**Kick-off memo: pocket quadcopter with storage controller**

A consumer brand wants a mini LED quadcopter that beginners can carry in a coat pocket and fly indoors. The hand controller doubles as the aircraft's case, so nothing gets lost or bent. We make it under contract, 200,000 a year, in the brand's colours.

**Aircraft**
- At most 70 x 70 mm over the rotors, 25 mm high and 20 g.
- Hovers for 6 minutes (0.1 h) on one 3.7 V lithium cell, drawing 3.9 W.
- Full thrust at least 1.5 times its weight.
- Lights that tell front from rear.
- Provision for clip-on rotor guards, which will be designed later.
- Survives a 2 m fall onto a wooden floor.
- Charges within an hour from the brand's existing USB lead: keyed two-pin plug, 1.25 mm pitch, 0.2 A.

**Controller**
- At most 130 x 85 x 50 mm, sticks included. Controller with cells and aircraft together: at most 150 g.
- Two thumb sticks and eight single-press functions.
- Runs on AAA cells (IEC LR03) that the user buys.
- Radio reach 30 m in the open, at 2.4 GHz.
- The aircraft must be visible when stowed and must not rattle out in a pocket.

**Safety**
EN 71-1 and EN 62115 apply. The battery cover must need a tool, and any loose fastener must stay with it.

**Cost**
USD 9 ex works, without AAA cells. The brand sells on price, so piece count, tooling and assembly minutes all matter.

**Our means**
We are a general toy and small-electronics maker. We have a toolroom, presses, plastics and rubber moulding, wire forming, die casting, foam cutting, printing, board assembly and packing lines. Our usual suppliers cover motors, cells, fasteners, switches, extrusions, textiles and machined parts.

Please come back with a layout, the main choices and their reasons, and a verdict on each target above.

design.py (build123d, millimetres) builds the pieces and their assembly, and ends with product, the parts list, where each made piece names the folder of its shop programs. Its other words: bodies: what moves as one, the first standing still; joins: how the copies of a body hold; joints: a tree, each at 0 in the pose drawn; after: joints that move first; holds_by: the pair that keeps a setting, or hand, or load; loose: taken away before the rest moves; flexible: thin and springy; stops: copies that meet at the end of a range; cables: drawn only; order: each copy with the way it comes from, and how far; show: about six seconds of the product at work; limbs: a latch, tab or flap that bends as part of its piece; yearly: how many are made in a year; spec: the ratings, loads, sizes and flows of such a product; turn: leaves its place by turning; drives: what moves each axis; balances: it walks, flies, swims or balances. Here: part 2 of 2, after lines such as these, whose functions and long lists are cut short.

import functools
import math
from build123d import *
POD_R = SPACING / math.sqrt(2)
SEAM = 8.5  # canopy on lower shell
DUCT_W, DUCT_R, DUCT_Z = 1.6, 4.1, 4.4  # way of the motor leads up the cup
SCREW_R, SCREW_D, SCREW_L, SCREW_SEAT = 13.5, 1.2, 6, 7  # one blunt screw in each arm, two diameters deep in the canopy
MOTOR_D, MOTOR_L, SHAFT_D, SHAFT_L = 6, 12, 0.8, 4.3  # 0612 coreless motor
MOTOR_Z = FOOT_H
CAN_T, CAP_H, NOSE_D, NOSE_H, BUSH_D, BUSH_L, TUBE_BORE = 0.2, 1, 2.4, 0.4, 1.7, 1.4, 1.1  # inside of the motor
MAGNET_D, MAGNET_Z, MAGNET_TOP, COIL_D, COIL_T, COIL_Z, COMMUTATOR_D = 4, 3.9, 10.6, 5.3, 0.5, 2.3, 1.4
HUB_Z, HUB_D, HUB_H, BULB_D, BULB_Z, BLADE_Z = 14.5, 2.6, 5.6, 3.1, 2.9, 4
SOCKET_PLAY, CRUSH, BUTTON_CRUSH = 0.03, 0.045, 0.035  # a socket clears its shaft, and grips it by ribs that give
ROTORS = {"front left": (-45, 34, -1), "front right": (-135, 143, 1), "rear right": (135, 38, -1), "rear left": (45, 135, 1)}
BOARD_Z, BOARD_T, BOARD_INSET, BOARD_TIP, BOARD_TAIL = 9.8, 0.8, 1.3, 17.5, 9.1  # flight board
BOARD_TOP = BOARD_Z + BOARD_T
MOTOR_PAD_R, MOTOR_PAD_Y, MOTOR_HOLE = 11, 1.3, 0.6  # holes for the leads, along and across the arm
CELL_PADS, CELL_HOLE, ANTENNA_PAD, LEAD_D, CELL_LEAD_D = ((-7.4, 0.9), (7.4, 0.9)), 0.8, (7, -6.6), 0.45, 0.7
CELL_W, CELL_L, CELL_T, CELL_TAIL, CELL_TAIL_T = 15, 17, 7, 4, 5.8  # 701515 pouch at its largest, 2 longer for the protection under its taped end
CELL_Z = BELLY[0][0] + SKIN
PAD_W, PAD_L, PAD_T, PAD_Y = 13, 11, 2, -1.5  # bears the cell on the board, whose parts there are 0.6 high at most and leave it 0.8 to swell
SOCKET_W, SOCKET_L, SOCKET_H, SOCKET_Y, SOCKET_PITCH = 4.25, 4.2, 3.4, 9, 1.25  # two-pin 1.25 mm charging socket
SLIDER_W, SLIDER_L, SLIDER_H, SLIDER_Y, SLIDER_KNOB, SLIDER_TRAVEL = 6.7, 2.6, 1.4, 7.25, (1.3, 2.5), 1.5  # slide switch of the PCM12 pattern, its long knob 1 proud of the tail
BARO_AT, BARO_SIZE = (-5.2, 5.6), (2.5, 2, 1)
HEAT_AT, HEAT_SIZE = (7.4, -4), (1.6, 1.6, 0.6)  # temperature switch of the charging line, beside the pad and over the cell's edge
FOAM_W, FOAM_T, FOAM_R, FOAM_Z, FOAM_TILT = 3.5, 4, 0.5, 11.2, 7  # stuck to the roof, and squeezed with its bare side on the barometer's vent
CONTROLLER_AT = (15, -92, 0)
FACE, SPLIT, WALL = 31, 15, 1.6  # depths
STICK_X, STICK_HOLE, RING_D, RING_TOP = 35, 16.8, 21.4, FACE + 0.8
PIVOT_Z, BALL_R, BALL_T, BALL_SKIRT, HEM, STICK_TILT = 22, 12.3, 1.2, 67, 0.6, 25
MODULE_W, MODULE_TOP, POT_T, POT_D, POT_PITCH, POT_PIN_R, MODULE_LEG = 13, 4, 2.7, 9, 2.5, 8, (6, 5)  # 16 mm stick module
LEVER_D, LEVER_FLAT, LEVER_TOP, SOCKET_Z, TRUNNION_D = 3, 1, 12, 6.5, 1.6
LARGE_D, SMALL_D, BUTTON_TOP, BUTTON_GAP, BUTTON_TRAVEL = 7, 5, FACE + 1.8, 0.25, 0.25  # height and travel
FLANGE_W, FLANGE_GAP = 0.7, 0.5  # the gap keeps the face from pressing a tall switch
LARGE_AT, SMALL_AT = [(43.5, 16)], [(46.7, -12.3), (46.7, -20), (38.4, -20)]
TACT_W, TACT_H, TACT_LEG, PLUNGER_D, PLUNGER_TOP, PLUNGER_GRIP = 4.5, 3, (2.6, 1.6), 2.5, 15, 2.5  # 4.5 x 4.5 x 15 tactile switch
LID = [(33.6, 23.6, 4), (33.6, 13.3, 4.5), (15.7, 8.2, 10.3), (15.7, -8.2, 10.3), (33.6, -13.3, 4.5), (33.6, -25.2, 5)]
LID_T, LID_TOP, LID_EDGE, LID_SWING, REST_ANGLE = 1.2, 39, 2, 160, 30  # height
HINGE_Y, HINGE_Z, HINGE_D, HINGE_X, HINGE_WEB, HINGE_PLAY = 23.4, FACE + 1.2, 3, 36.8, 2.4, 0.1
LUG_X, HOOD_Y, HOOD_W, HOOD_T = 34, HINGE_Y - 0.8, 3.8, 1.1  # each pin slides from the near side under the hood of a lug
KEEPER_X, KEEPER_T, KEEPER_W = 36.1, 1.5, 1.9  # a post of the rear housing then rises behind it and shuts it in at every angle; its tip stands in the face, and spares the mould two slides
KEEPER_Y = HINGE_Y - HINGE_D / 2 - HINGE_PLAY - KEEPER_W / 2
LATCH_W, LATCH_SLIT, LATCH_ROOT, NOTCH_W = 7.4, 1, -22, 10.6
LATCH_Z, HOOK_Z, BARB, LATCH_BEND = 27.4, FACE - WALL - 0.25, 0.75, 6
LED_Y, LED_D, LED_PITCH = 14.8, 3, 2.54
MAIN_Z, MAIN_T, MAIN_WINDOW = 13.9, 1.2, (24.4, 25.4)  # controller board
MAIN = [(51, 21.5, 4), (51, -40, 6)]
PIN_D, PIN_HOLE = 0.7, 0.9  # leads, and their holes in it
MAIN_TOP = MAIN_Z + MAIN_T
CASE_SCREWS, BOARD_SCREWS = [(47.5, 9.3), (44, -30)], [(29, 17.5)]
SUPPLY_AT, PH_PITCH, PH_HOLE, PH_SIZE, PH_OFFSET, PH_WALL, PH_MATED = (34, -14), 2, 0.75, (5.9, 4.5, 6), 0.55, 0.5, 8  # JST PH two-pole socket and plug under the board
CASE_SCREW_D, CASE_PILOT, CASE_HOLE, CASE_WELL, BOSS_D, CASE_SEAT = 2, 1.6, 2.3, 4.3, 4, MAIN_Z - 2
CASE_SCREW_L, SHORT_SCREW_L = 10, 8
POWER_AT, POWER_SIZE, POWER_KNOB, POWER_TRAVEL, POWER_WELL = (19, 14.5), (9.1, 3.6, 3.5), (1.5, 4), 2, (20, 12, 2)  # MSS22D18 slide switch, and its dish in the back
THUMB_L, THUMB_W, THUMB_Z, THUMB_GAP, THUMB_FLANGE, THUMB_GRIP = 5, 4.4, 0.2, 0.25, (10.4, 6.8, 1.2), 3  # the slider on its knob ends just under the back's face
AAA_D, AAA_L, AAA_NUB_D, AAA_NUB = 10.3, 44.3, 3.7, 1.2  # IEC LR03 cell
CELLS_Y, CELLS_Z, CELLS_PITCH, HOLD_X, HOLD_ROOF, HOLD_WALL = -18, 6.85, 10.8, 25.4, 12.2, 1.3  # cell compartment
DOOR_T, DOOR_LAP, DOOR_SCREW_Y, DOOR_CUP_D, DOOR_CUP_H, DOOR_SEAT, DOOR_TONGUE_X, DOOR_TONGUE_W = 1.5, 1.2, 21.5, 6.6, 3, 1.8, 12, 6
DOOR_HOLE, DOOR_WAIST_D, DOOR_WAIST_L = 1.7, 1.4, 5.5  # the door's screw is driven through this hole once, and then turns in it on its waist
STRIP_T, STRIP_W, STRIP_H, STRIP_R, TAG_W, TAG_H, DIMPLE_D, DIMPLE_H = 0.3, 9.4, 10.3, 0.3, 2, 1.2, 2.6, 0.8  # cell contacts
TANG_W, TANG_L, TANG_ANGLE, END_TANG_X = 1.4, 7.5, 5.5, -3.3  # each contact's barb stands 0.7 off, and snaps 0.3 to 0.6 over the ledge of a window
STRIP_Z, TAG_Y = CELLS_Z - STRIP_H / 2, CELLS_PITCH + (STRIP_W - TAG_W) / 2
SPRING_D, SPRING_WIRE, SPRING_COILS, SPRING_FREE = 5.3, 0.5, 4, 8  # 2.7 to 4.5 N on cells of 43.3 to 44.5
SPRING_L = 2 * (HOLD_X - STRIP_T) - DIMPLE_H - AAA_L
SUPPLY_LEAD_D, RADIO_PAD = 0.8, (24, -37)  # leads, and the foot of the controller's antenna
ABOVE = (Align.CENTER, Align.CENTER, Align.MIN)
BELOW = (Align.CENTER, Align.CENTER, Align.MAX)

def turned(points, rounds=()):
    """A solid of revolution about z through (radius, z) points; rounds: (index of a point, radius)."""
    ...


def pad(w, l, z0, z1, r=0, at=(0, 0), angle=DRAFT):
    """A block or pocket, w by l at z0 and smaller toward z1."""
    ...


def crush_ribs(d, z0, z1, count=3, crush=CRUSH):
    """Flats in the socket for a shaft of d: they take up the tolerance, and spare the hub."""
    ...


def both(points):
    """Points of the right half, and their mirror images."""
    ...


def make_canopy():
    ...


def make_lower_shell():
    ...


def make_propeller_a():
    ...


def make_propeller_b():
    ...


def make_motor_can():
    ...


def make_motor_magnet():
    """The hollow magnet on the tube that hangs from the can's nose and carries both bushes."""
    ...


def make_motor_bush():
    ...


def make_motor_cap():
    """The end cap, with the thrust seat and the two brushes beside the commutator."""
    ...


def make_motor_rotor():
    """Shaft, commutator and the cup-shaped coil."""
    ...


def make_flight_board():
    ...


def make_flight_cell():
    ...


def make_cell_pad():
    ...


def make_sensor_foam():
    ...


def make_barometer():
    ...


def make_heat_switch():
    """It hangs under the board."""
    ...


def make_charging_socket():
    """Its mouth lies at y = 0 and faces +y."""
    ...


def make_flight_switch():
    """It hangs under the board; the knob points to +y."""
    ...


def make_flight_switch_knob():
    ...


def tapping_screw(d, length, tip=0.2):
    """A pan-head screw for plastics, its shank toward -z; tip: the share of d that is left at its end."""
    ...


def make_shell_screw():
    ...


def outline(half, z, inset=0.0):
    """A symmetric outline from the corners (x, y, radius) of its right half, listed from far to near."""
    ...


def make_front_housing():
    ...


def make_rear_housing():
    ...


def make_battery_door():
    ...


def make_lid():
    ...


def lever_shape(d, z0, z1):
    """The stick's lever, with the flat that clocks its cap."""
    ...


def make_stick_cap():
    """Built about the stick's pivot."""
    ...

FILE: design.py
def module_pins():
    """Three pins under each potentiometer, then the four legs of the frame."""
    row = (-POT_PITCH, 0, POT_PITCH)
    return [*[(POT_PIN_R, y) for y in row], *[(x, POT_PIN_R) for x in row], *[(i * MODULE_LEG[0], j * MODULE_LEG[1]) for i in (1, -1) for j in (1, -1)]]


def make_stick_module():
    """The frame with its two potentiometers, built about the pivot."""
    foot = MAIN_TOP - PIVOT_Z
    with BuildPart() as frame:
        with Locations((0, 0, foot)):
            Box(MODULE_W, MODULE_W, MODULE_TOP - foot, align=ABOVE)
        with Locations((0, 0, foot + 2)):
            Box(MODULE_W - 2, MODULE_W - 2, MODULE_TOP - foot - 2.4, align=ABOVE, mode=Mode.SUBTRACT)
        Box(MODULE_W - 4, MODULE_W - 4, MODULE_TOP, align=ABOVE, mode=Mode.SUBTRACT)
        for side in (Plane.YZ, Plane.XZ.reverse()):
            with BuildSketch(Plane(side.z_dir * MODULE_W / 2, x_dir=Vector(0, 0, 1).cross(side.z_dir), z_dir=side.z_dir)):
                Circle(POT_D / 2)
                Rectangle(POT_D, -foot, align=(Align.CENTER, Align.MAX))
            extrude(amount=POT_T)
        Cylinder(TRUNNION_D / 2 + 0.03, MODULE_W, rotation=(0, 90, 0), mode=Mode.SUBTRACT)
        with Locations([(x, y, foot) for x, y in module_pins()]):
            Cylinder(PIN_D / 2, MAIN_T + 1, align=BELOW)
    return frame.part


def make_stick_gimbal():
    with BuildPart() as gimbal:
        Box(MODULE_W - 2.1, LEVER_D + 2.6, 3)
        Cylinder(TRUNNION_D / 2, MODULE_W - 0.1, rotation=(0, 90, 0))
        Box(MODULE_W - 5, LEVER_D + 0.1, 3, mode=Mode.SUBTRACT)
        Cylinder(TRUNNION_D / 2 + 0.03, MODULE_W, rotation=(90, 0, 0), mode=Mode.SUBTRACT)
    return gimbal.part


def make_stick_lever():
    with BuildPart() as lever:
        with Locations((0, 0, -3)):
            Cylinder(LEVER_D / 2, SOCKET_Z + 2.5, align=ABOVE)
        add(lever_shape(LEVER_D, SOCKET_Z - 0.5, LEVER_TOP))
        Cylinder(TRUNNION_D / 2, LEVER_D + 2.6, rotation=(90, 0, 0))
    return lever.part


def button(d):
    """Its flange lies under the face; its socket is pressed on the switch's plunger."""
    r, bore, flange, seat = d / 2, PLUNGER_D / 2 + SOCKET_PLAY, FACE - WALL - FLANGE_GAP, MAIN_TOP + PLUNGER_TOP
    foot = seat - PLUNGER_GRIP
    with BuildPart() as cap:
        add(turned([(bore + 0.3, foot), (bore + 1.1, foot), (bore + 1.12, flange - 0.9), (r + FLANGE_W, flange - 0.9), (r + FLANGE_W - 0.02, flange), (r, flange), (r - 0.06, BUTTON_TOP - 0.3),
                    (0, BUTTON_TOP), (0, seat), (bore, seat), (bore, foot + 0.3)], [(6, 0.8)]))
        add(crush_ribs(PLUNGER_D, foot + 0.5, seat, crush=BUTTON_CRUSH))
    return cap.part


def make_large_button():
    return button(LARGE_D)


def make_small_button():
    return button(SMALL_D)


def make_tactile_switch():
    with BuildPart() as case:
        Box(TACT_W, TACT_W, TACT_H, align=ABOVE)
        with GridLocations(2 * TACT_LEG[0], 2 * TACT_LEG[1], 2, 2):
            Box(1.2, 0.6, 0.25, align=ABOVE)
        with Locations((0, 0, TACT_H)):
            Hole(PLUNGER_D / 2 + 0.04, TACT_H - 0.6)
    return case.part


def make_switch_plunger():
    with BuildPart() as plunger:
        add(turned([(0, 0.6 + BUTTON_TRAVEL), (PLUNGER_D / 2, 0.6 + BUTTON_TRAVEL), (PLUNGER_D / 2, PLUNGER_TOP), (0, PLUNGER_TOP)], [(2, 0.2)]))
    return plunger.part


def make_power_switch():
    """It hangs under the board; the knob points to -z."""
    with BuildPart() as case:
        Box(*POWER_SIZE, align=BELOW)
        with Locations((0, 0, -0.8)):
            Box(POWER_KNOB[0] + POWER_TRAVEL + 0.04, POWER_KNOB[0] + 0.06, POWER_SIZE[2], align=BELOW, mode=Mode.SUBTRACT)
    return case.part


def make_power_switch_knob():
    with BuildPart() as knob:
        with Locations((0, 0, -0.83)):
            Box(POWER_KNOB[0], POWER_KNOB[0], POWER_SIZE[2] + POWER_KNOB[1] - 0.83, align=BELOW)
    return knob.part


def make_power_slider():
    """Its flange lies behind the slot in the back; its socket is pressed on the switch's knob."""
    under, seat, bore = POWER_WELL[2] + WALL + THUMB_GAP, MAIN_Z - POWER_SIZE[2] - POWER_KNOB[1], POWER_KNOB[0] + 2 * SOCKET_PLAY
    mouth, boss = seat + THUMB_GRIP, bore + 2.3
    with BuildPart() as socket:
        with BuildSketch(Plane.XY.offset(seat)):
            Rectangle(bore, bore)
            with PolarLocations(POWER_KNOB[0] / 2 - BUTTON_CRUSH, 4):
                Rectangle(0.2, 0.5, align=(Align.MIN, Align.CENTER), mode=Mode.SUBTRACT)
        extrude(amount=THUMB_GRIP)
        add([pad(bore + 0.3, bore + 0.3, mouth, mouth - 0.5, angle=20), pad(bore - 0.4, bore - 0.4, seat, THUMB_Z + 1.8, angle=1)])
    with BuildPart() as slider:
        add(pad(THUMB_L, THUMB_W, under, THUMB_Z, r=0.7))
        add(pad(*THUMB_FLANGE[:2], under, under + THUMB_FLANGE[2], r=1))
        add(pad(boss, boss, under, mouth, r=0.6, angle=0.7))
        add(socket.part, mode=Mode.SUBTRACT)
        with GridLocations(1.8, 0, 2, 1):
            add(pad(0.8, THUMB_L, THUMB_Z, THUMB_Z + 0.4, angle=20), mode=Mode.SUBTRACT)
    return slider.part


def make_supply_socket():
    """It hangs under the board, about the middle between its pins; the slot in its far wall takes the plug's key."""
    w, l, h = PH_SIZE
    with BuildPart() as socket:
        with Locations((0, PH_OFFSET)):
            Box(w, l, h, align=BELOW)
            with Locations((0, 0, -1.5)):
                Box(w - 2 * PH_WALL, l - 2 * PH_WALL, h, align=BELOW, mode=Mode.SUBTRACT)
                Box(1, l, h, align=(Align.CENTER, Align.MIN, Align.MAX), mode=Mode.SUBTRACT)
        with Locations((0, 0, MAIN_T + 1)), GridLocations(PH_PITCH, 0, 2, 1):
            Box(0.5, 0.5, MAIN_T + h, align=BELOW)
    return socket.part


def make_supply_plug():
    w, l, h = PH_SIZE
    with BuildPart() as plug:
        with Locations((0, PH_OFFSET, -1.5)):
            Box(w - 2 * PH_WALL + 0.02, l - 2 * PH_WALL + 0.02, h - 1.5, align=BELOW)
            Box(0.9, l / 2, h - 1.5, align=(Align.CENTER, Align.MIN, Align.MAX))
        with Locations((0, PH_OFFSET, -h)):
            Box(w, l, PH_MATED - h, align=BELOW)
        with GridLocations(PH_PITCH, 0, 2, 1):
            Box(0.5, 0.5, h - 0.5, align=BELOW, mode=Mode.SUBTRACT)
    return plug.part


def make_pilot_lamp():
    with BuildPart() as lamp:
        add(turned([(0, 0), (LED_D / 2 + 0.4, 0), (LED_D / 2 + 0.4, 1), (LED_D / 2, 1), (LED_D / 2, 5.2), (0, 5.2)], [(4, 1.45)]))
        with GridLocations(LED_PITCH, 0, 2, 1):
            Box(0.5, 0.5, MAIN_T + 1, align=BELOW)
    return lamp.part


STICKS = {"right": Pos(STICK_X, 0, PIVOT_Z), "left": Pos(-STICK_X, 0, PIVOT_Z) * Rot(0, 0, 90)}


def make_controller_board():
    with BuildPart() as board:
        with BuildSketch():
            add(outline(MAIN, 0))
            RectangleRounded(*MAIN_WINDOW, 3, mode=Mode.SUBTRACT)
            with Locations(both(CASE_SCREWS + BOARD_SCREWS)):
                Circle(CASE_HOLE / 2, mode=Mode.SUBTRACT)
            with Locations([tuple((place * Pos(*pin)).position)[:2] for place in STICKS.values() for pin in module_pins()]):
                Circle(PIN_HOLE / 2, mode=Mode.SUBTRACT)
            with Locations((0, LED_Y)), GridLocations(LED_PITCH, 0, 2, 1):
                Circle(PIN_HOLE / 2, mode=Mode.SUBTRACT)
            with Locations(SUPPLY_AT), GridLocations(PH_PITCH, 0, 2, 1):
                Circle(PH_HOLE / 2, mode=Mode.SUBTRACT)
            with Locations(both([(KEEPER_X, KEEPER_Y + 0.5)])):
                RectangleRounded(KEEPER_T + 2.5, KEEPER_W + 3.5, 1.2, mode=Mode.SUBTRACT)
        extrude(amount=MAIN_T)
    return board.part


def contact_outline(cells, tag):
    """Corners of a contact, y up from the door."""
    half = (STRIP_W + (cells - 1) * CELLS_PITCH) / 2
    top = [(TAG_W - half, STRIP_H), (TAG_W - half, STRIP_H + TAG_H), (-half, STRIP_H + TAG_H)] if tag else [(-half, STRIP_H)]
    return [(-half, 0), (half, 0), (half, STRIP_H), *top]


def contact(cells, tag, barb_x):
    """Each dimple rises along +z, and either meets a cell's nub or centres a spring; the barb is lanced the other way."""
    top, slope = DIMPLE_D / 2, DIMPLE_D / 2 + DIMPLE_H
    with BuildPart() as strip:
        with BuildSketch() as flat:
            Polygon(*contact_outline(cells, tag), align=None)
            fillet(flat.vertices(), STRIP_R)
            with Locations((barb_x, STRIP_H / 2)):
                Rectangle(TANG_W, TANG_L, mode=Mode.SUBTRACT)
        extrude(amount=STRIP_T)
        for z, mode in ((STRIP_T, Mode.ADD), (0, Mode.SUBTRACT)):
            with Locations((0, STRIP_H / 2, z)), GridLocations(CELLS_PITCH, 0, cells, 1):
                Cone(slope, top, DIMPLE_H, align=ABOVE, mode=mode)
        with Locations(Pos(barb_x, (STRIP_H + TANG_L) / 2, STRIP_T / 2) * Rot(TANG_ANGLE, 0, 0) * Pos(0, STRIP_T / 4 - TANG_L / 2)):
            Box(TANG_W - 0.04, TANG_L, STRIP_T)
    return strip.part


def make_bridge_contact():
    return contact(2, False, 0)


def make_end_contact():
    return contact(1, True, END_TANG_X)


def make_cell_spring():
    with BuildPart() as spring:
        Cylinder(SPRING_D / 2, SPRING_L, align=ABOVE)
        Hole(SPRING_D / 2 - SPRING_WIRE)
    return spring.part


def make_aaa_cell():
    with BuildPart() as cell:
        add(turned([(0, 0), (AAA_D / 2, 0), (AAA_D / 2, AAA_L - AAA_NUB), (AAA_NUB_D / 2, AAA_L - AAA_NUB), (AAA_NUB_D / 2, AAA_L), (0, AAA_L)], [(1, 0.5), (2, 0.5)]))
    return cell.part


def make_case_screw():
    return tapping_screw(CASE_SCREW_D, CASE_SCREW_L)


def make_short_screw():
    return tapping_screw(CASE_SCREW_D, SHORT_SCREW_L)


def make_door_screw():
    with BuildPart() as screw:
        add(tapping_screw(CASE_SCREW_D, CASE_SCREW_L, tip=0.7))
        add(turned([(DOOR_WAIST_D / 2, 0), (CASE_SCREW_D, 0), (CASE_SCREW_D, -DOOR_WAIST_L), (DOOR_WAIST_D / 2, -DOOR_WAIST_L)]), mode=Mode.SUBTRACT)
    return screw.part


# ---- Places ----
PODS = [Rot(0, 0, arm) * Pos(POD_R, 0, MOTOR_Z) for arm, blades, turn in ROTORS.values()]
CONTROLLER = Pos(*CONTROLLER_AT)
KEYS = both(LARGE_AT) + both(SMALL_AT)


def hubs(way):
    return [Rot(0, 0, arm) * Pos(POD_R, 0, HUB_Z) * Rot(0, 0, blades - arm) for arm, blades, turn in ROTORS.values() if turn == way]


def contacts(y):
    """A contact at each end of the compartment, y from its middle."""
    return [CONTROLLER * Pos(0, CELLS_Y) * Rot(0, 0, a) * Plane((HOLD_X, y, STRIP_Z), x_dir=(0, -1, 0), z_dir=(-1, 0, 0)).location for a in (0, 180)]


# Each cell's axis, from the face of its minus contact toward plus
CELL_WAYS = [CONTROLLER * Pos(-way * (HOLD_X - STRIP_T), CELLS_Y + k * CELLS_PITCH, CELLS_Z) * Rot(0, way * 90, 0) for k, way in ((1, 1), (0, -1), (-1, 1))]


def from_back(places, z):
    return [CONTROLLER * Pos(x, y, z) * Rot(180, 0, 0) for x, y in places]


if __name__ == "__main__":
    can, magnet, bush, end_cap, rotor = make_motor_can(), make_motor_magnet(), make_motor_bush(), make_motor_cap(), make_motor_rotor()
    propeller_a, propeller_b, shell_screw = make_propeller_a(), make_propeller_b(), make_shell_screw()
    module, gimbal, lever, stick_cap = make_stick_module(), make_stick_gimbal(), make_stick_lever(), make_stick_cap()
    tactile, plunger, large_button, small_button = make_tactile_switch(), make_switch_plunger(), make_large_button(), make_small_button()
    bridge_contact, end_contact, cell_spring, aaa_cell = make_bridge_contact(), make_end_contact(), make_cell_spring(), make_aaa_cell()
    case_screw, short_screw = make_case_screw(), make_short_screw()
    assembly = Compound(children=[
        Location() * make_canopy(),  # Canopy-1
        Location() * make_lower_shell(),  # Lower shell-1
        *[place * propeller_a for place in hubs(-1)],  # Propeller A
        *[place * propeller_b for place in hubs(1)],  # Propeller B
        *[pod * can for pod in PODS],  # Motor can
        *[pod * magnet for pod in PODS],  # Motor magnet
        *[pod * Pos(0, 0, z) * bush for pod in PODS for z in (MAGNET_Z, MOTOR_L + NOSE_H - BUSH_L)],  # Motor bush
        *[pod * end_cap for pod in PODS],  # Motor end cap
        *[pod * rotor for pod in PODS],  # Motor rotor
        Pos(0, 0, BOARD_Z) * make_flight_board(),  # Flight board-1
        Pos(*BARO_AT, BOARD_TOP) * make_barometer(),  # Barometer-1
        Pos(*HEAT_AT, BOARD_Z) * make_heat_switch(),  # Heat switch-1
        Pos(*BARO_AT, FOAM_Z) * Rot(-FOAM_TILT, -FOAM_TILT, 0) * make_sensor_foam(),  # Sensor foam-1
        Pos(0, SOCKET_Y, BOARD_TOP) * make_charging_socket(),  # Charging socket-1
        Pos(0, SLIDER_Y, BOARD_Z) * make_flight_switch(),  # Flight switch-1
        Pos(-SLIDER_TRAVEL / 2, SLIDER_Y, BOARD_Z) * make_flight_switch_knob(),  # Flight switch knob-1
        Pos(0, PAD_Y, BOARD_Z - PAD_T) * make_cell_pad(),  # Cell pad-1
        Pos(0, 0, CELL_Z) * make_flight_cell(),  # Flight cell-1
        *[Rot(0, 0, arm) * Pos(SCREW_R, 0, SCREW_SEAT) * Rot(180, 0, 0) * shell_screw for arm, blades, turn in ROTORS.values()],  # Shell screw
        CONTROLLER * make_front_housing(),  # Front housing-1
        CONTROLLER * make_rear_housing(),  # Rear housing-1
        CONTROLLER * make_lid(),  # Lid-1
        CONTROLLER * make_battery_door(),  # Battery door-1
        CONTROLLER * Pos(0, 0, MAIN_Z) * make_controller_board(),  # Controller board-1
        *[CONTROLLER * place * module for place in STICKS.values()],  # Stick module
        *[CONTROLLER * place * gimbal for place in STICKS.values()],  # Stick gimbal
        *[CONTROLLER * place * lever for place in STICKS.values()],  # Stick lever
        *[CONTROLLER * place * stick_cap for place in STICKS.values()],  # Stick cap
        *[CONTROLLER * Pos(x, y, MAIN_TOP) * tactile for x, y in KEYS],  # Tactile switch
        *[CONTROLLER * Pos(x, y, MAIN_TOP) * plunger for x, y in KEYS],  # Switch plunger
        *[CONTROLLER * Pos(x, y) * large_button for x, y in both(LARGE_AT)],  # Large button
        *[CONTROLLER * Pos(x, y) * small_button for x, y in both(SMALL_AT)],  # Small button
        CONTROLLER * Pos(0, LED_Y, MAIN_TOP) * make_pilot_lamp(),  # Pilot lamp-1
        CONTROLLER * Pos(*POWER_AT, MAIN_Z) * make_power_switch(),  # Power switch-1
        CONTROLLER * Pos(*POWER_AT, MAIN_Z) * Pos(-POWER_TRAVEL / 2, 0) * make_power_switch_knob(),  # Power switch knob-1
        CONTROLLER * Pos(*POWER_AT) * Pos(-POWER_TRAVEL / 2, 0) * make_power_slider(),  # Power slider-1
        CONTROLLER * Pos(*SUPPLY_AT, MAIN_Z) * make_supply_socket(),  # Supply socket-1
        CONTROLLER * Pos(*SUPPLY_AT, MAIN_Z) * make_supply_plug(),  # Supply plug-1
        *[place * bridge_contact for place in contacts(-CELLS_PITCH / 2)],  # Bridge contact
        *[place * end_contact for place in contacts(CELLS_PITCH)],  # End contact
        *[place * cell_spring for place in CELL_WAYS],  # Cell spring
        *[place * Pos(0, 0, SPRING_L) * aaa_cell for place in CELL_WAYS],  # AAA cell
        *[place * case_screw for place in from_back(both(CASE_SCREWS), CASE_SEAT)],  # Case screw
        *[place * short_screw for place in from_back(both(BOARD_SCREWS), MAIN_Z)],  # Board screw
        from_back([(0, CELLS_Y + DOOR_SCREW_Y)], DOOR_SEAT)[0] * make_door_screw(),  # Door screw-1
    ])


def point(place, x=0, y=0, z=0):
    return [round(v, 3) for v in (place * Pos(x, y, z)).position]


def way(place, x=0, y=0, z=0):
    return [round(v, 4) for v in (place * Pos(x, y, z)).position - place.position]


def cable(d, colour, body, place, points):
    """A lead through (point, direction) pairs, given in the frame of place."""
    return {"d": d, "finish": f"{colour} plastic", "through": [[body, point(place, *p), way(place, *v)] for p, v in points]}


def motor_lead(arm, side, colour):
    """From the end cap, up the duct beside the can, and past the screw's posts into its hole in the board."""
    duct = POD_R - DUCT_R + 0.35
    return cable(LEAD_D, colour, "airframe", Rot(0, 0, arm), [
        ((POD_R + 1, side * 0.4, MOTOR_Z - 0.15), (-1, 0, -0.4)), ((duct + 1.55, side * 0.4, MOTOR_Z - 0.75), (-1, 0, 0)), ((duct, side * 0.4, MOTOR_Z + 0.8), (0, 0, 1)),
        ((duct, side * 0.4, SEAM - 1.2), (0, 0, 1)), ((duct - 1.7, side * 0.6, SEAM + 0.5), (-1, side * 0.25, 0)), ((SCREW_R + 1.9, side * 1.18, SEAM + 0.5), (-1, side * 0.2, 0)),
        ((MOTOR_PAD_R + 0.8, side * MOTOR_PAD_Y, SEAM + 0.5), (-1, 0, 0)), ((MOTOR_PAD_R, side * MOTOR_PAD_Y, BOARD_Z), (0, 0, 1))])


def cell_lead(hole, y, colour):
    """It crosses the cell's thin end to the hole on the other side: 18 long, so that the cell lies beside the board while it is soldered."""
    side, tail = math.copysign(1, hole[0]), CELL_Z + CELL_TAIL_T
    return cable(CELL_LEAD_D, colour, "airframe", Location(), [
        ((-side * 5, y, tail + 0.1), (side, 0, 0.6)), ((-side * 3, y, tail + 0.5), (side, 0, 0)), ((side * 4, y, tail + 0.5), (side, 0, 0)), ((side * 7, y - 1.2, tail + 1.2), (side * 0.4, -1, 0.5)),
        ((hole[0], hole[1] + 1, BOARD_Z - 0.95), (0, -1, 0)), ((*hole, BOARD_Z), (0, 0, 1))])


def supply_lead(side, colour, bends):
    """From an end contact's tag to the plug: 95 long, so that the housings lie open side by side while it is plugged in."""
    tag, pole = CELLS_Y + side * TAG_Y, (SUPPLY_AT[0] - side * PH_PITCH / 2, SUPPLY_AT[1])
    return cable(SUPPLY_LEAD_D, colour, "controller", CONTROLLER, [((side * (HOLD_X + 0.1), tag, HOLD_ROOF - 0.3), (side, 0, -0.2)), *bends, ((*pole, MAIN_Z - PH_MATED), (0, 0, 1))])


def made(folder, material, finish):
    return {"folder": folder, "material": material, "finish": finish}


def unit(name, finish, grams, material="steel"):
    return {"bought": name, "finish": finish, "material": material, "grams": grams}


def named(piece, count):
    return [f"{piece}-{k + 1}" for k in range(count)]


def put(*copies, side=(0, 0, 1), travel=30, **more):
    return {"put": list(copies), "from": list(side), "travel": travel, **more}


UNDER = (0, 0, -1)
MOTOR = "0612 coreless DC motor 3.7 V 2 W, 0.8 mm shaft"
STICK = "16 mm thumb stick module, two 10k potentiometers, spring centred"
TACTILE = "tactile switch 4.5 x 4.5 x 15, 1.6 N, 12 V 50 mA"
SLIDER, POWER = "slide switch of the PCM12 pattern, 2.5 mm knob, 6 V 0.3 A", "slide switch MSS22D18 surface mount, 4 mm knob, 30 V 0.1 A"
PROPELLERS = ["Propeller A-1", "Propeller B-1", "Propeller A-2", "Propeller B-2"]
BUTTONS = named("Large button", 2) + named("Small button", 6)
STATORS = [[f"Motor can-{k}", f"Motor magnet-{k}", f"Motor bush-{2 * k - 1}", f"Motor bush-{2 * k}", f"Motor end cap-{k}"] for k in range(1, 5)]
SPRING_SEATS = {"Cell spring-1": "Bridge contact-2", "Cell spring-2": "Bridge contact-1", "Cell spring-3": "End contact-2"}
# Each stick's two axes: the gimbal's in the module, then the lever's in the gimbal
STICK_AXES = {"right": ("pitch stick", "roll stick"), "left": ("yaw stick", "throttle stick")}


def spin(turns):
    return {f"{name} rotor": 360 * turns for name in ROTORS}


product = {
    "name": "Nano quadcopter with storage controller",
    "yearly": 200000,
    "pieces": {
        "Canopy": made("canopy", "ABS", "#08aee0 plastic"),
        "Lower shell": made("lower_shell", "ABS", "white plastic"),
        "Propeller A": made("propeller_a", "PP", "#ffb81c plastic"),
        "Propeller B": made("propeller_b", "PP", "white plastic"),
        "Motor can": unit(MOTOR, "nickel", 0.35),
        "Motor magnet": unit(MOTOR, "dark grey paint", 0.58),
        "Motor bush": unit(MOTOR, "bronze", 0.016, "sintered bronze"),
        "Motor end cap": unit(MOTOR, "white plastic", 0.06, "PA6"),
        "Motor rotor": unit(MOTOR, "copper", 0.42, "copper"),
        "Flight board": made("flight_board", "FR4", "green"),
        "Barometer": unit("BMP280 pressure sensor 3 V", "nickel", 0.01),
        "Heat switch": unit("temperature switch chip 1.6 x 1.6 x 0.6, trips at 40 deg C", "black plastic", 0.005, "resin"),
        "Sensor foam": made("sensor_foam", "foam", "black foam"),
        "Charging socket": unit("two-pin 1.25 mm keyed socket, 1 A", "white plastic", 0.05, "PA6"),
        "Flight switch": unit(SLIDER, "nickel", 0.06),
        "Flight switch knob": unit(SLIDER, "black plastic", 0.006, "PA6"),
        "Cell pad": made("cell_pad", "foam", "black foam"),
        "Flight cell": unit("701515 lithium-polymer pouch cell 3.7 V 110 mAh 30C, 2C charge, with protection circuit", "aluminium", 3.3, "aluminium"),
        "Shell screw": {**unit(f"pan-head thread-forming screw PB {SCREW_D}x{SCREW_L}, blunt end", "zinc steel", 0.07),
                        "threads": [{"male": True, "d": SCREW_D, "pitch": -0.4, "from": [0, 0, 0], "to": [0, 0, -SCREW_L]}]},
        "Front housing": made("front_housing", "ABS", "white plastic"),
        "Rear housing": made("rear_housing", "ABS", "white plastic"),
        "Lid": made("lid", "PC", "clear"),
        "Battery door": made("battery_door", "ABS", "white plastic"),
        "Controller board": made("controller_board", "FR4", "green"),
        "Stick module": unit(STICK, "zinc steel", 3.6),
        "Stick gimbal": unit(STICK, "white plastic", 0.15, "acetal (POM)"),
        "Stick lever": unit(STICK, "black plastic", 0.15, "acetal (POM)"),
        "Stick cap": made("stick_cap", "ABS", "black plastic"),
        "Tactile switch": unit(TACTILE, "nickel", 0.15),
        "Switch plunger": unit(TACTILE, "black plastic", 0.09, "PA6"),
        "Large button": made("large_button", "ABS", "black plastic"),
        "Small button": made("small_button", "ABS", "black plastic"),
        "Pilot lamp": unit("3 mm red LED 2 V 20 mA", "#c01818 plastic", 0.08, "resin"),
        "Power switch": unit(POWER, "nickel", 0.3),
        "Power switch knob": unit(POWER, "black plastic", 0.05, "PA6"),
        "Power slider": made("power_slider", "ABS", "black plastic"),
        "Supply socket": unit("JST B2B-PH-K keyed socket, two poles at 2 mm, 2 A", "white plastic", 0.12, "PA6"),
        "Supply plug": unit("JST PHR-2 keyed plug, crimped on its leads, 2 A", "white plastic", 0.1, "PA6"),
        # The barbs of the contacts bend as they are pushed in.
        "Bridge contact": {**made("bridge_contact", "brass C260", "nickel"), "flexible": True},
        "End contact": {**made("end_contact", "brass C260", "nickel"), "flexible": True},
        "Cell spring": made("cell_spring", "spring steel", "nickel"),
        "AAA cell": {"bought": "CELL AAA", "grams": 11},
        "Case screw": {"bought": f"TAPPING {CASE_SCREW_D}x{CASE_SCREW_L}"},
        "Board screw": {"bought": f"TAPPING {CASE_SCREW_D}x{SHORT_SCREW_L}"},
        "Door screw": {**unit(f"captive pan-head thread-forming screw {CASE_SCREW_D}x{CASE_SCREW_L} for battery covers, waist {DOOR_WAIST_D} x {DOOR_WAIST_L}", "zinc steel", 0.27),
                       "threads": [{"male": True, "d": CASE_SCREW_D, "pitch": -0.8, "from": [0, 0, -DOOR_WAIST_L], "to": [0, 0, -CASE_SCREW_L]}]},
    },
    "bodies": {
        "controller": ["Front housing-1", "Rear housing-1"],
        "airframe": ["Canopy-1", "Lower shell-1", "Flight board-1", "Barometer-1", "Heat switch-1", "Sensor foam-1", "Charging socket-1", "Flight switch-1", "Cell pad-1", "Flight cell-1",
                     *named("Shell screw", 4), *[copy for stator in STATORS for copy in stator]],
        **{f"{name} propeller": [PROPELLERS[k], f"Motor rotor-{k + 1}"] for k, name in enumerate(ROTORS)},
        "flight switch knob": ["Flight switch knob-1"],
        "lid": ["Lid-1"],
        **{f"{side} gimbal": [f"Stick gimbal-{k + 1}"] for k, side in enumerate(STICKS)},
        **{f"{side} stick": [f"Stick lever-{k + 1}", f"Stick cap-{k + 1}"] for k, side in enumerate(STICKS)},
        **{f"key {k + 1}": [copy, f"Switch plunger-{k + 1}"] for k, copy in enumerate(BUTTONS)},
        "power switch knob": ["Power switch knob-1", "Power slider-1"],
    },
    "joins": [
        *[[f"Motor can-{k}", "Canopy-1", "press"] for k in range(1, 5)],
        *[[copy, f"Motor rotor-{k + 1}", "press"] for k, copy in enumerate(PROPELLERS)],
        *[[copy, "Flight board-1", "solder"] for copy in ("Barometer-1", "Heat switch-1", "Charging socket-1", "Flight switch-1")],
        ["Sensor foam-1", "Canopy-1", "glue"], ["Cell pad-1", "Flight board-1", "glue"],  # the cell lies loose on its pad, and the belly centres it
        *[[copy, "Controller board-1", "solder"] for copy in (*named("Stick module", 2), *named("Tactile switch", 8), "Pilot lamp-1", "Power switch-1", "Supply socket-1")],
        *[[spring, plate, "solder"] for spring, plate in SPRING_SEATS.items()],
        *[[copy, "Rear housing-1", "snap"] for copy in named("Bridge contact", 2) + named("End contact", 2)],
        ["Supply plug-1", "Supply socket-1", "press"],
        # Caps, buttons and slider are also captive in the housing, by their domes and flanges.
        ["Power slider-1", "Power switch knob-1", "press"],
        *[[f"Stick cap-{k}", f"Stick lever-{k}", "press"] for k in (1, 2)],
        *[[copy, f"Switch plunger-{k + 1}", "press"] for k, copy in enumerate(BUTTONS)],
    ],

    "joints": [
        {"name": "take-off", "type": "slide", "on": "controller", "moves": "airframe", "at": [0, 0, 0], "axis": [0, 0, 1], "range": [0, 60], "loose": True},
        *[{"name": f"{name} rotor", "type": "hinge", "on": "airframe", "moves": f"{name} propeller", "at": point(pod, z=MOTOR_L), "axis": [0, 0, turn]}
          for pod, (name, (arm, blades, turn)) in zip(PODS, ROTORS.items())],
        {"name": "flight switch", "type": "slide", "on": "airframe", "moves": "flight switch knob", "at": [0, SLIDER_Y, BOARD_Z - SLIDER_H / 2], "axis": [1, 0, 0], "range": [0, SLIDER_TRAVEL],
         "holds_by": ["Flight switch knob-1", "Flight switch-1"]},
        {"name": "lid", "type": "hinge", "on": "controller", "moves": "lid", "at": point(CONTROLLER, 0, HINGE_Y, HINGE_Z), "axis": [-1, 0, 0], "range": [0, LID_SWING],
         "after": {"latch": LATCH_BEND}, "holds_by": "hand"},
        # Springs in the bought modules and switches bring sticks and buttons back, and the round hole in the face stops a stick at its tilt on the diagonals too
        *[{"name": STICK_AXES[side][0], "type": "hinge", "on": "controller", "moves": f"{side} gimbal", "at": point(CONTROLLER * place), "axis": way(place, x=-1),
           "range": [-STICK_TILT, STICK_TILT], "holds_by": "hand"} for side, place in STICKS.items()],
        *[{"name": STICK_AXES[side][1], "type": "hinge", "on": f"{side} gimbal", "moves": f"{side} stick", "at": point(CONTROLLER * place), "axis": way(place, y=1),
           "range": [-STICK_TILT, STICK_TILT], "holds_by": "hand"} for side, place in STICKS.items()],
        *[{"name": f"button {k + 1}", "type": "slide", "on": "controller", "moves": f"key {k + 1}", "at": point(CONTROLLER, x, y, FACE), "axis": [0, 0, -1], "range": [0, BUTTON_TRAVEL],
           "holds_by": "hand"} for k, (x, y) in enumerate(KEYS)],
        {"name": "power switch", "type": "slide", "on": "controller", "moves": "power switch knob", "at": point(CONTROLLER, *POWER_AT, MAIN_Z - 2), "axis": [1, 0, 0], "range": [0, POWER_TRAVEL],
         "holds_by": ["Power switch knob-1", "Power switch-1"]},
    ],
    "limbs": [{"name": "latch", "of": "Lid-1", "box": [[-LATCH_W / 2 - 0.3, LID[-1][1] - 1.2, LATCH_Z - 0.5], [LATCH_W / 2 + 0.3, LATCH_ROOT - 0.5, LID_TOP + 0.5]],
               "at": point(CONTROLLER, 0, LATCH_ROOT - 0.5, LID_TOP - LID_T / 2), "axis": [1, 0, 0], "range": [0, LATCH_BEND]}],
    "stops": [{"joint": "lid", "at": LID_SWING, "between": ["Lid-1", "Front housing-1"]}],
    # Direct drive, 0.56 mN m an ampere and 1.4 ohm. Hover: 32,000 rpm, 0.15 mN m, 0.3 A a motor. Full throttle: 46,000 rpm, 0.37 mN m, 0.7 A, and about twice the weight.
    "drives": [{"joint": f"{name} rotor", "by": [f"Motor can-{k + 1}", f"Motor rotor-{k + 1}"], "rated": 0.0002, "peak": 0.00037, "speed": 276000, "brake": False} for k, name in enumerate(ROTORS)],
    "balances": True,
    # Aircraft rails
    #   VBAT 3.7 V, from the cell by two 0.7 mm leads (J1): 1.05 A in the hover, 2.9 A at full throttle, and 4.8 A for 20 ms if a motor jams there.
    #   The charging socket J2 lies across it and takes 4.2 V, 0.2 A from the charger in the USB plug. Its return passes the MOSFET Q5, which the heat switch U6, fed from J2, opens at 40 degrees.
    #   The cell's own circuit cuts off a short, overcharge and deep discharge; a thermistor under the board watches its heat in flight, and U6 while it charges.
    #   VSW 3.7 V, 60 mA, from VBAT through the slide switch SW1: the regulator and the four LEDs. The motors' current doesn't pass the switch.
    #   +3V0, 40 mA, from the regulator U5: processor U1, radio U2 with its wire antenna, inertial sensor U3 and barometer U4, all on the flight board.
    #   Motors M1 to M4: VBAT and the 3.6 A low-side MOSFETs Q1 to Q4, 0.7 A each running and 2.65 A jammed, with freewheel diodes, by two 0.45 mm leads each.
    #   All four return through the shunts R30 and R31, 10 milliohm together. The processor ramps them up, and cuts them off when they draw half as much again as the throttle calls for over 20 ms.
    #   It allows them 5 s above their rated torque, then holds them to it; 6 s of hover earn back 1 s.
    #   Stop: with SW1 off the gates lose their drive, and their pull-downs hold all four motors off. There are no brakes and no encoders.
    #   Motors and cell are soldered to the bare board on the bench, from its top, and go into the canopy with it.
    # Controller rails
    #   VBAT 4.5 V, 40 mA, from three AAA cells by two leads and a keyed plug (J1), through a resettable fuse, the power switch and a reverse-polarity diode to the regulator and the buzzer.
    #   +3V3: processor, radio with its wire antenna, four stick potentiometers, eight buttons and pilot lamp, all on the controller board.
    #   The leads are soldered to the end contacts' tags in the open rear housing.
    # Each antenna ends in the air.
    "cables": [
        *[motor_lead(arm, side, colour) for arm, blades, turn in ROTORS.values() for side, colour in zip((turn, -turn), ("red", "blue") if turn < 0 else ("white", "black"))],
        cell_lead(CELL_PADS[0], 7.3, "red"), cell_lead(CELL_PADS[1], 6, "black"),
        cable(LEAD_D, "grey", "airframe", Location(), [((*ANTENNA_PAD, BOARD_TOP + LEAD_D / 2), (-0.4, 1, 1)), ((5.5, -1.5, BOARD_TOP + 2.8), (-0.3, 1, 0.1)), ((0, 2.5, BOARD_TOP + 3.3), (-1, 0, 0)),
                                                       ((-5, -1.5, BOARD_TOP + 3), (0, -1, 0)), ((-1, -5.5, BOARD_TOP + 3), (1, 0, 0)), ((2, -5.5, BOARD_TOP + 3), (1, 0, 0))]),
        supply_lead(1, "red", [((32, 1, 8), (0.2, 1, -0.2)), ((33, 12, 6), (0, 1, 0)), ((37, 17, 6), (1, 0, 0)), ((41, 12, 6), (0, -1, 0)), ((42.5, 2, 6), (0.5, -1, 0)), ((48, -8, 6), (0, -1, 0)),
                               ((44, -19, 5), (-1, 0, 0)), ((40, -13, 4), (0, 1, -0.2)), ((36.5, -7.5, 3), (-1, 0, 0)), ((33, -11, 3), (0, -1, 0))]),
        supply_lead(-1, "black", [((-29.5, -35.5, 10), (0, -1, -0.3)), ((-24, -39.5, 8), (1, 0, 0)), ((26, -39.5, 8), (1, 0, 0)), ((35, -30, 4.5), (0, 1, -0.2)), ((35, -17, 3), (0, 1, 0))]),
        cable(SUPPLY_LEAD_D, "grey", "controller", CONTROLLER, [((*RADIO_PAD, MAIN_TOP + 0.4), (0, 0, 1)), ((RADIO_PAD[0] - 5, RADIO_PAD[1], MAIN_TOP + 6), (-1, 0, 0)), ((RADIO_PAD[0] - 27, RADIO_PAD[1], MAIN_TOP + 6), (-1, 0, 0))]),
    ],
    "order": [
        {"group": "main board", "steps": [
            put("Controller board-1"),
            *[put(f"Stick module-{k}", f"Stick gimbal-{k}", f"Stick lever-{k}") for k in (1, 2)],
            *[put(f"Tactile switch-{k}", f"Switch plunger-{k}") for k in range(1, 9)],
            put("Pilot lamp-1"), put("Power switch-1", "Power switch knob-1", side=UNDER), put("Supply socket-1", "Power slider-1", side=UNDER), put(*named("Stick cap", 2)), put(*BUTTONS)]},
        *[{"group": f"sprung {plate}", "steps": [put(plate), put(spring, side=way(place, z=1))]} for place, (spring, plate) in zip(CELL_WAYS, SPRING_SEATS.items())],
        {"group": "back", "steps": [put("Rear housing-1"), put("End contact-1", side=UNDER), *[put(f"@sprung {plate}", side=UNDER) for plate in SPRING_SEATS.values()]]},
        {"group": "flight electronics", "steps": [
            put("Flight board-1"), put("Barometer-1", "Charging socket-1"), put("Heat switch-1", "Flight switch-1", "Flight switch knob-1", side=UNDER), put("Cell pad-1", side=UNDER)]},
        {"group": "aircraft", "steps": [
            put("Canopy-1"), put("Sensor foam-1", side=UNDER), put("@flight electronics", side=UNDER),
            *[put(*stator, f"Motor rotor-{k + 1}", side=UNDER) for k, stator in enumerate(STATORS)],
            put("Flight cell-1", side=UNDER), put("Lower shell-1", side=UNDER), put(*named("Shell screw", 4), side=UNDER), put(*PROPELLERS)]},
        put("Front housing-1"),
        {"put": ["Lid-1"], "turn": {"at": point(CONTROLLER, 0, HINGE_Y, HINGE_Z), "axis": [-1, 0, 0], "angle": 90}, "path": [[0, HOOD_Y - HINGE_Y - HINGE_D / 2 - 0.15, 0], [0, 0, 30]]},
        put("@main board", side=UNDER, travel=40), put(*named("Board screw", 2), side=UNDER), put("Supply plug-1", side=UNDER),
        put("@back", side=UNDER, travel=40), put(*named("Case screw", 4), side=UNDER), put(*named("AAA cell", 3), side=UNDER),
        {"put": ["Battery door-1"], "turn": {"at": point(CONTROLLER, 0, CELLS_Y - 1.5 * CELLS_PITCH - DOOR_LAP, DOOR_T), "axis": [1, 0, 0], "angle": -30}, "path": [[0, 2.6, -1.5], [0, 0, -30]]},
        put("Door screw-1", side=UNDER),
        put("@aircraft", travel=60),
    ],
    "show": [
        {"move": {"power switch": POWER_TRAVEL, "flight switch": SLIDER_TRAVEL}, "light": True, "seconds": 0.3},
        {"move": {**spin(2), "button 1": BUTTON_TRAVEL}, "seconds": 0.7, "steady": True},
        {"move": {**spin(7), "button 1": 0, "throttle stick": 20, "take-off": 45}, "seconds": 1.3, "steady": True},
        {"move": {**spin(10), "throttle stick": 0, "pitch stick": 20, "yaw stick": 15}, "seconds": 0.7, "steady": True},
        {"move": {**spin(13), "pitch stick": 0, "roll stick": 20, "yaw stick": 0}, "seconds": 0.7, "steady": True},
        {"move": {**spin(17), "roll stick": 0, "throttle stick": -20, "take-off": 0}, "seconds": 1.3, "steady": True},
        {"move": {**spin(18), "throttle stick": 0, "latch": LATCH_BEND}, "seconds": 0.4},
        {"move": {"lid": 110}, "seconds": 0.8},
    ],
    "spec": {"grams": 130, "volts": 3.7, "watts": 3.9, "run_hours": 0.1},
}
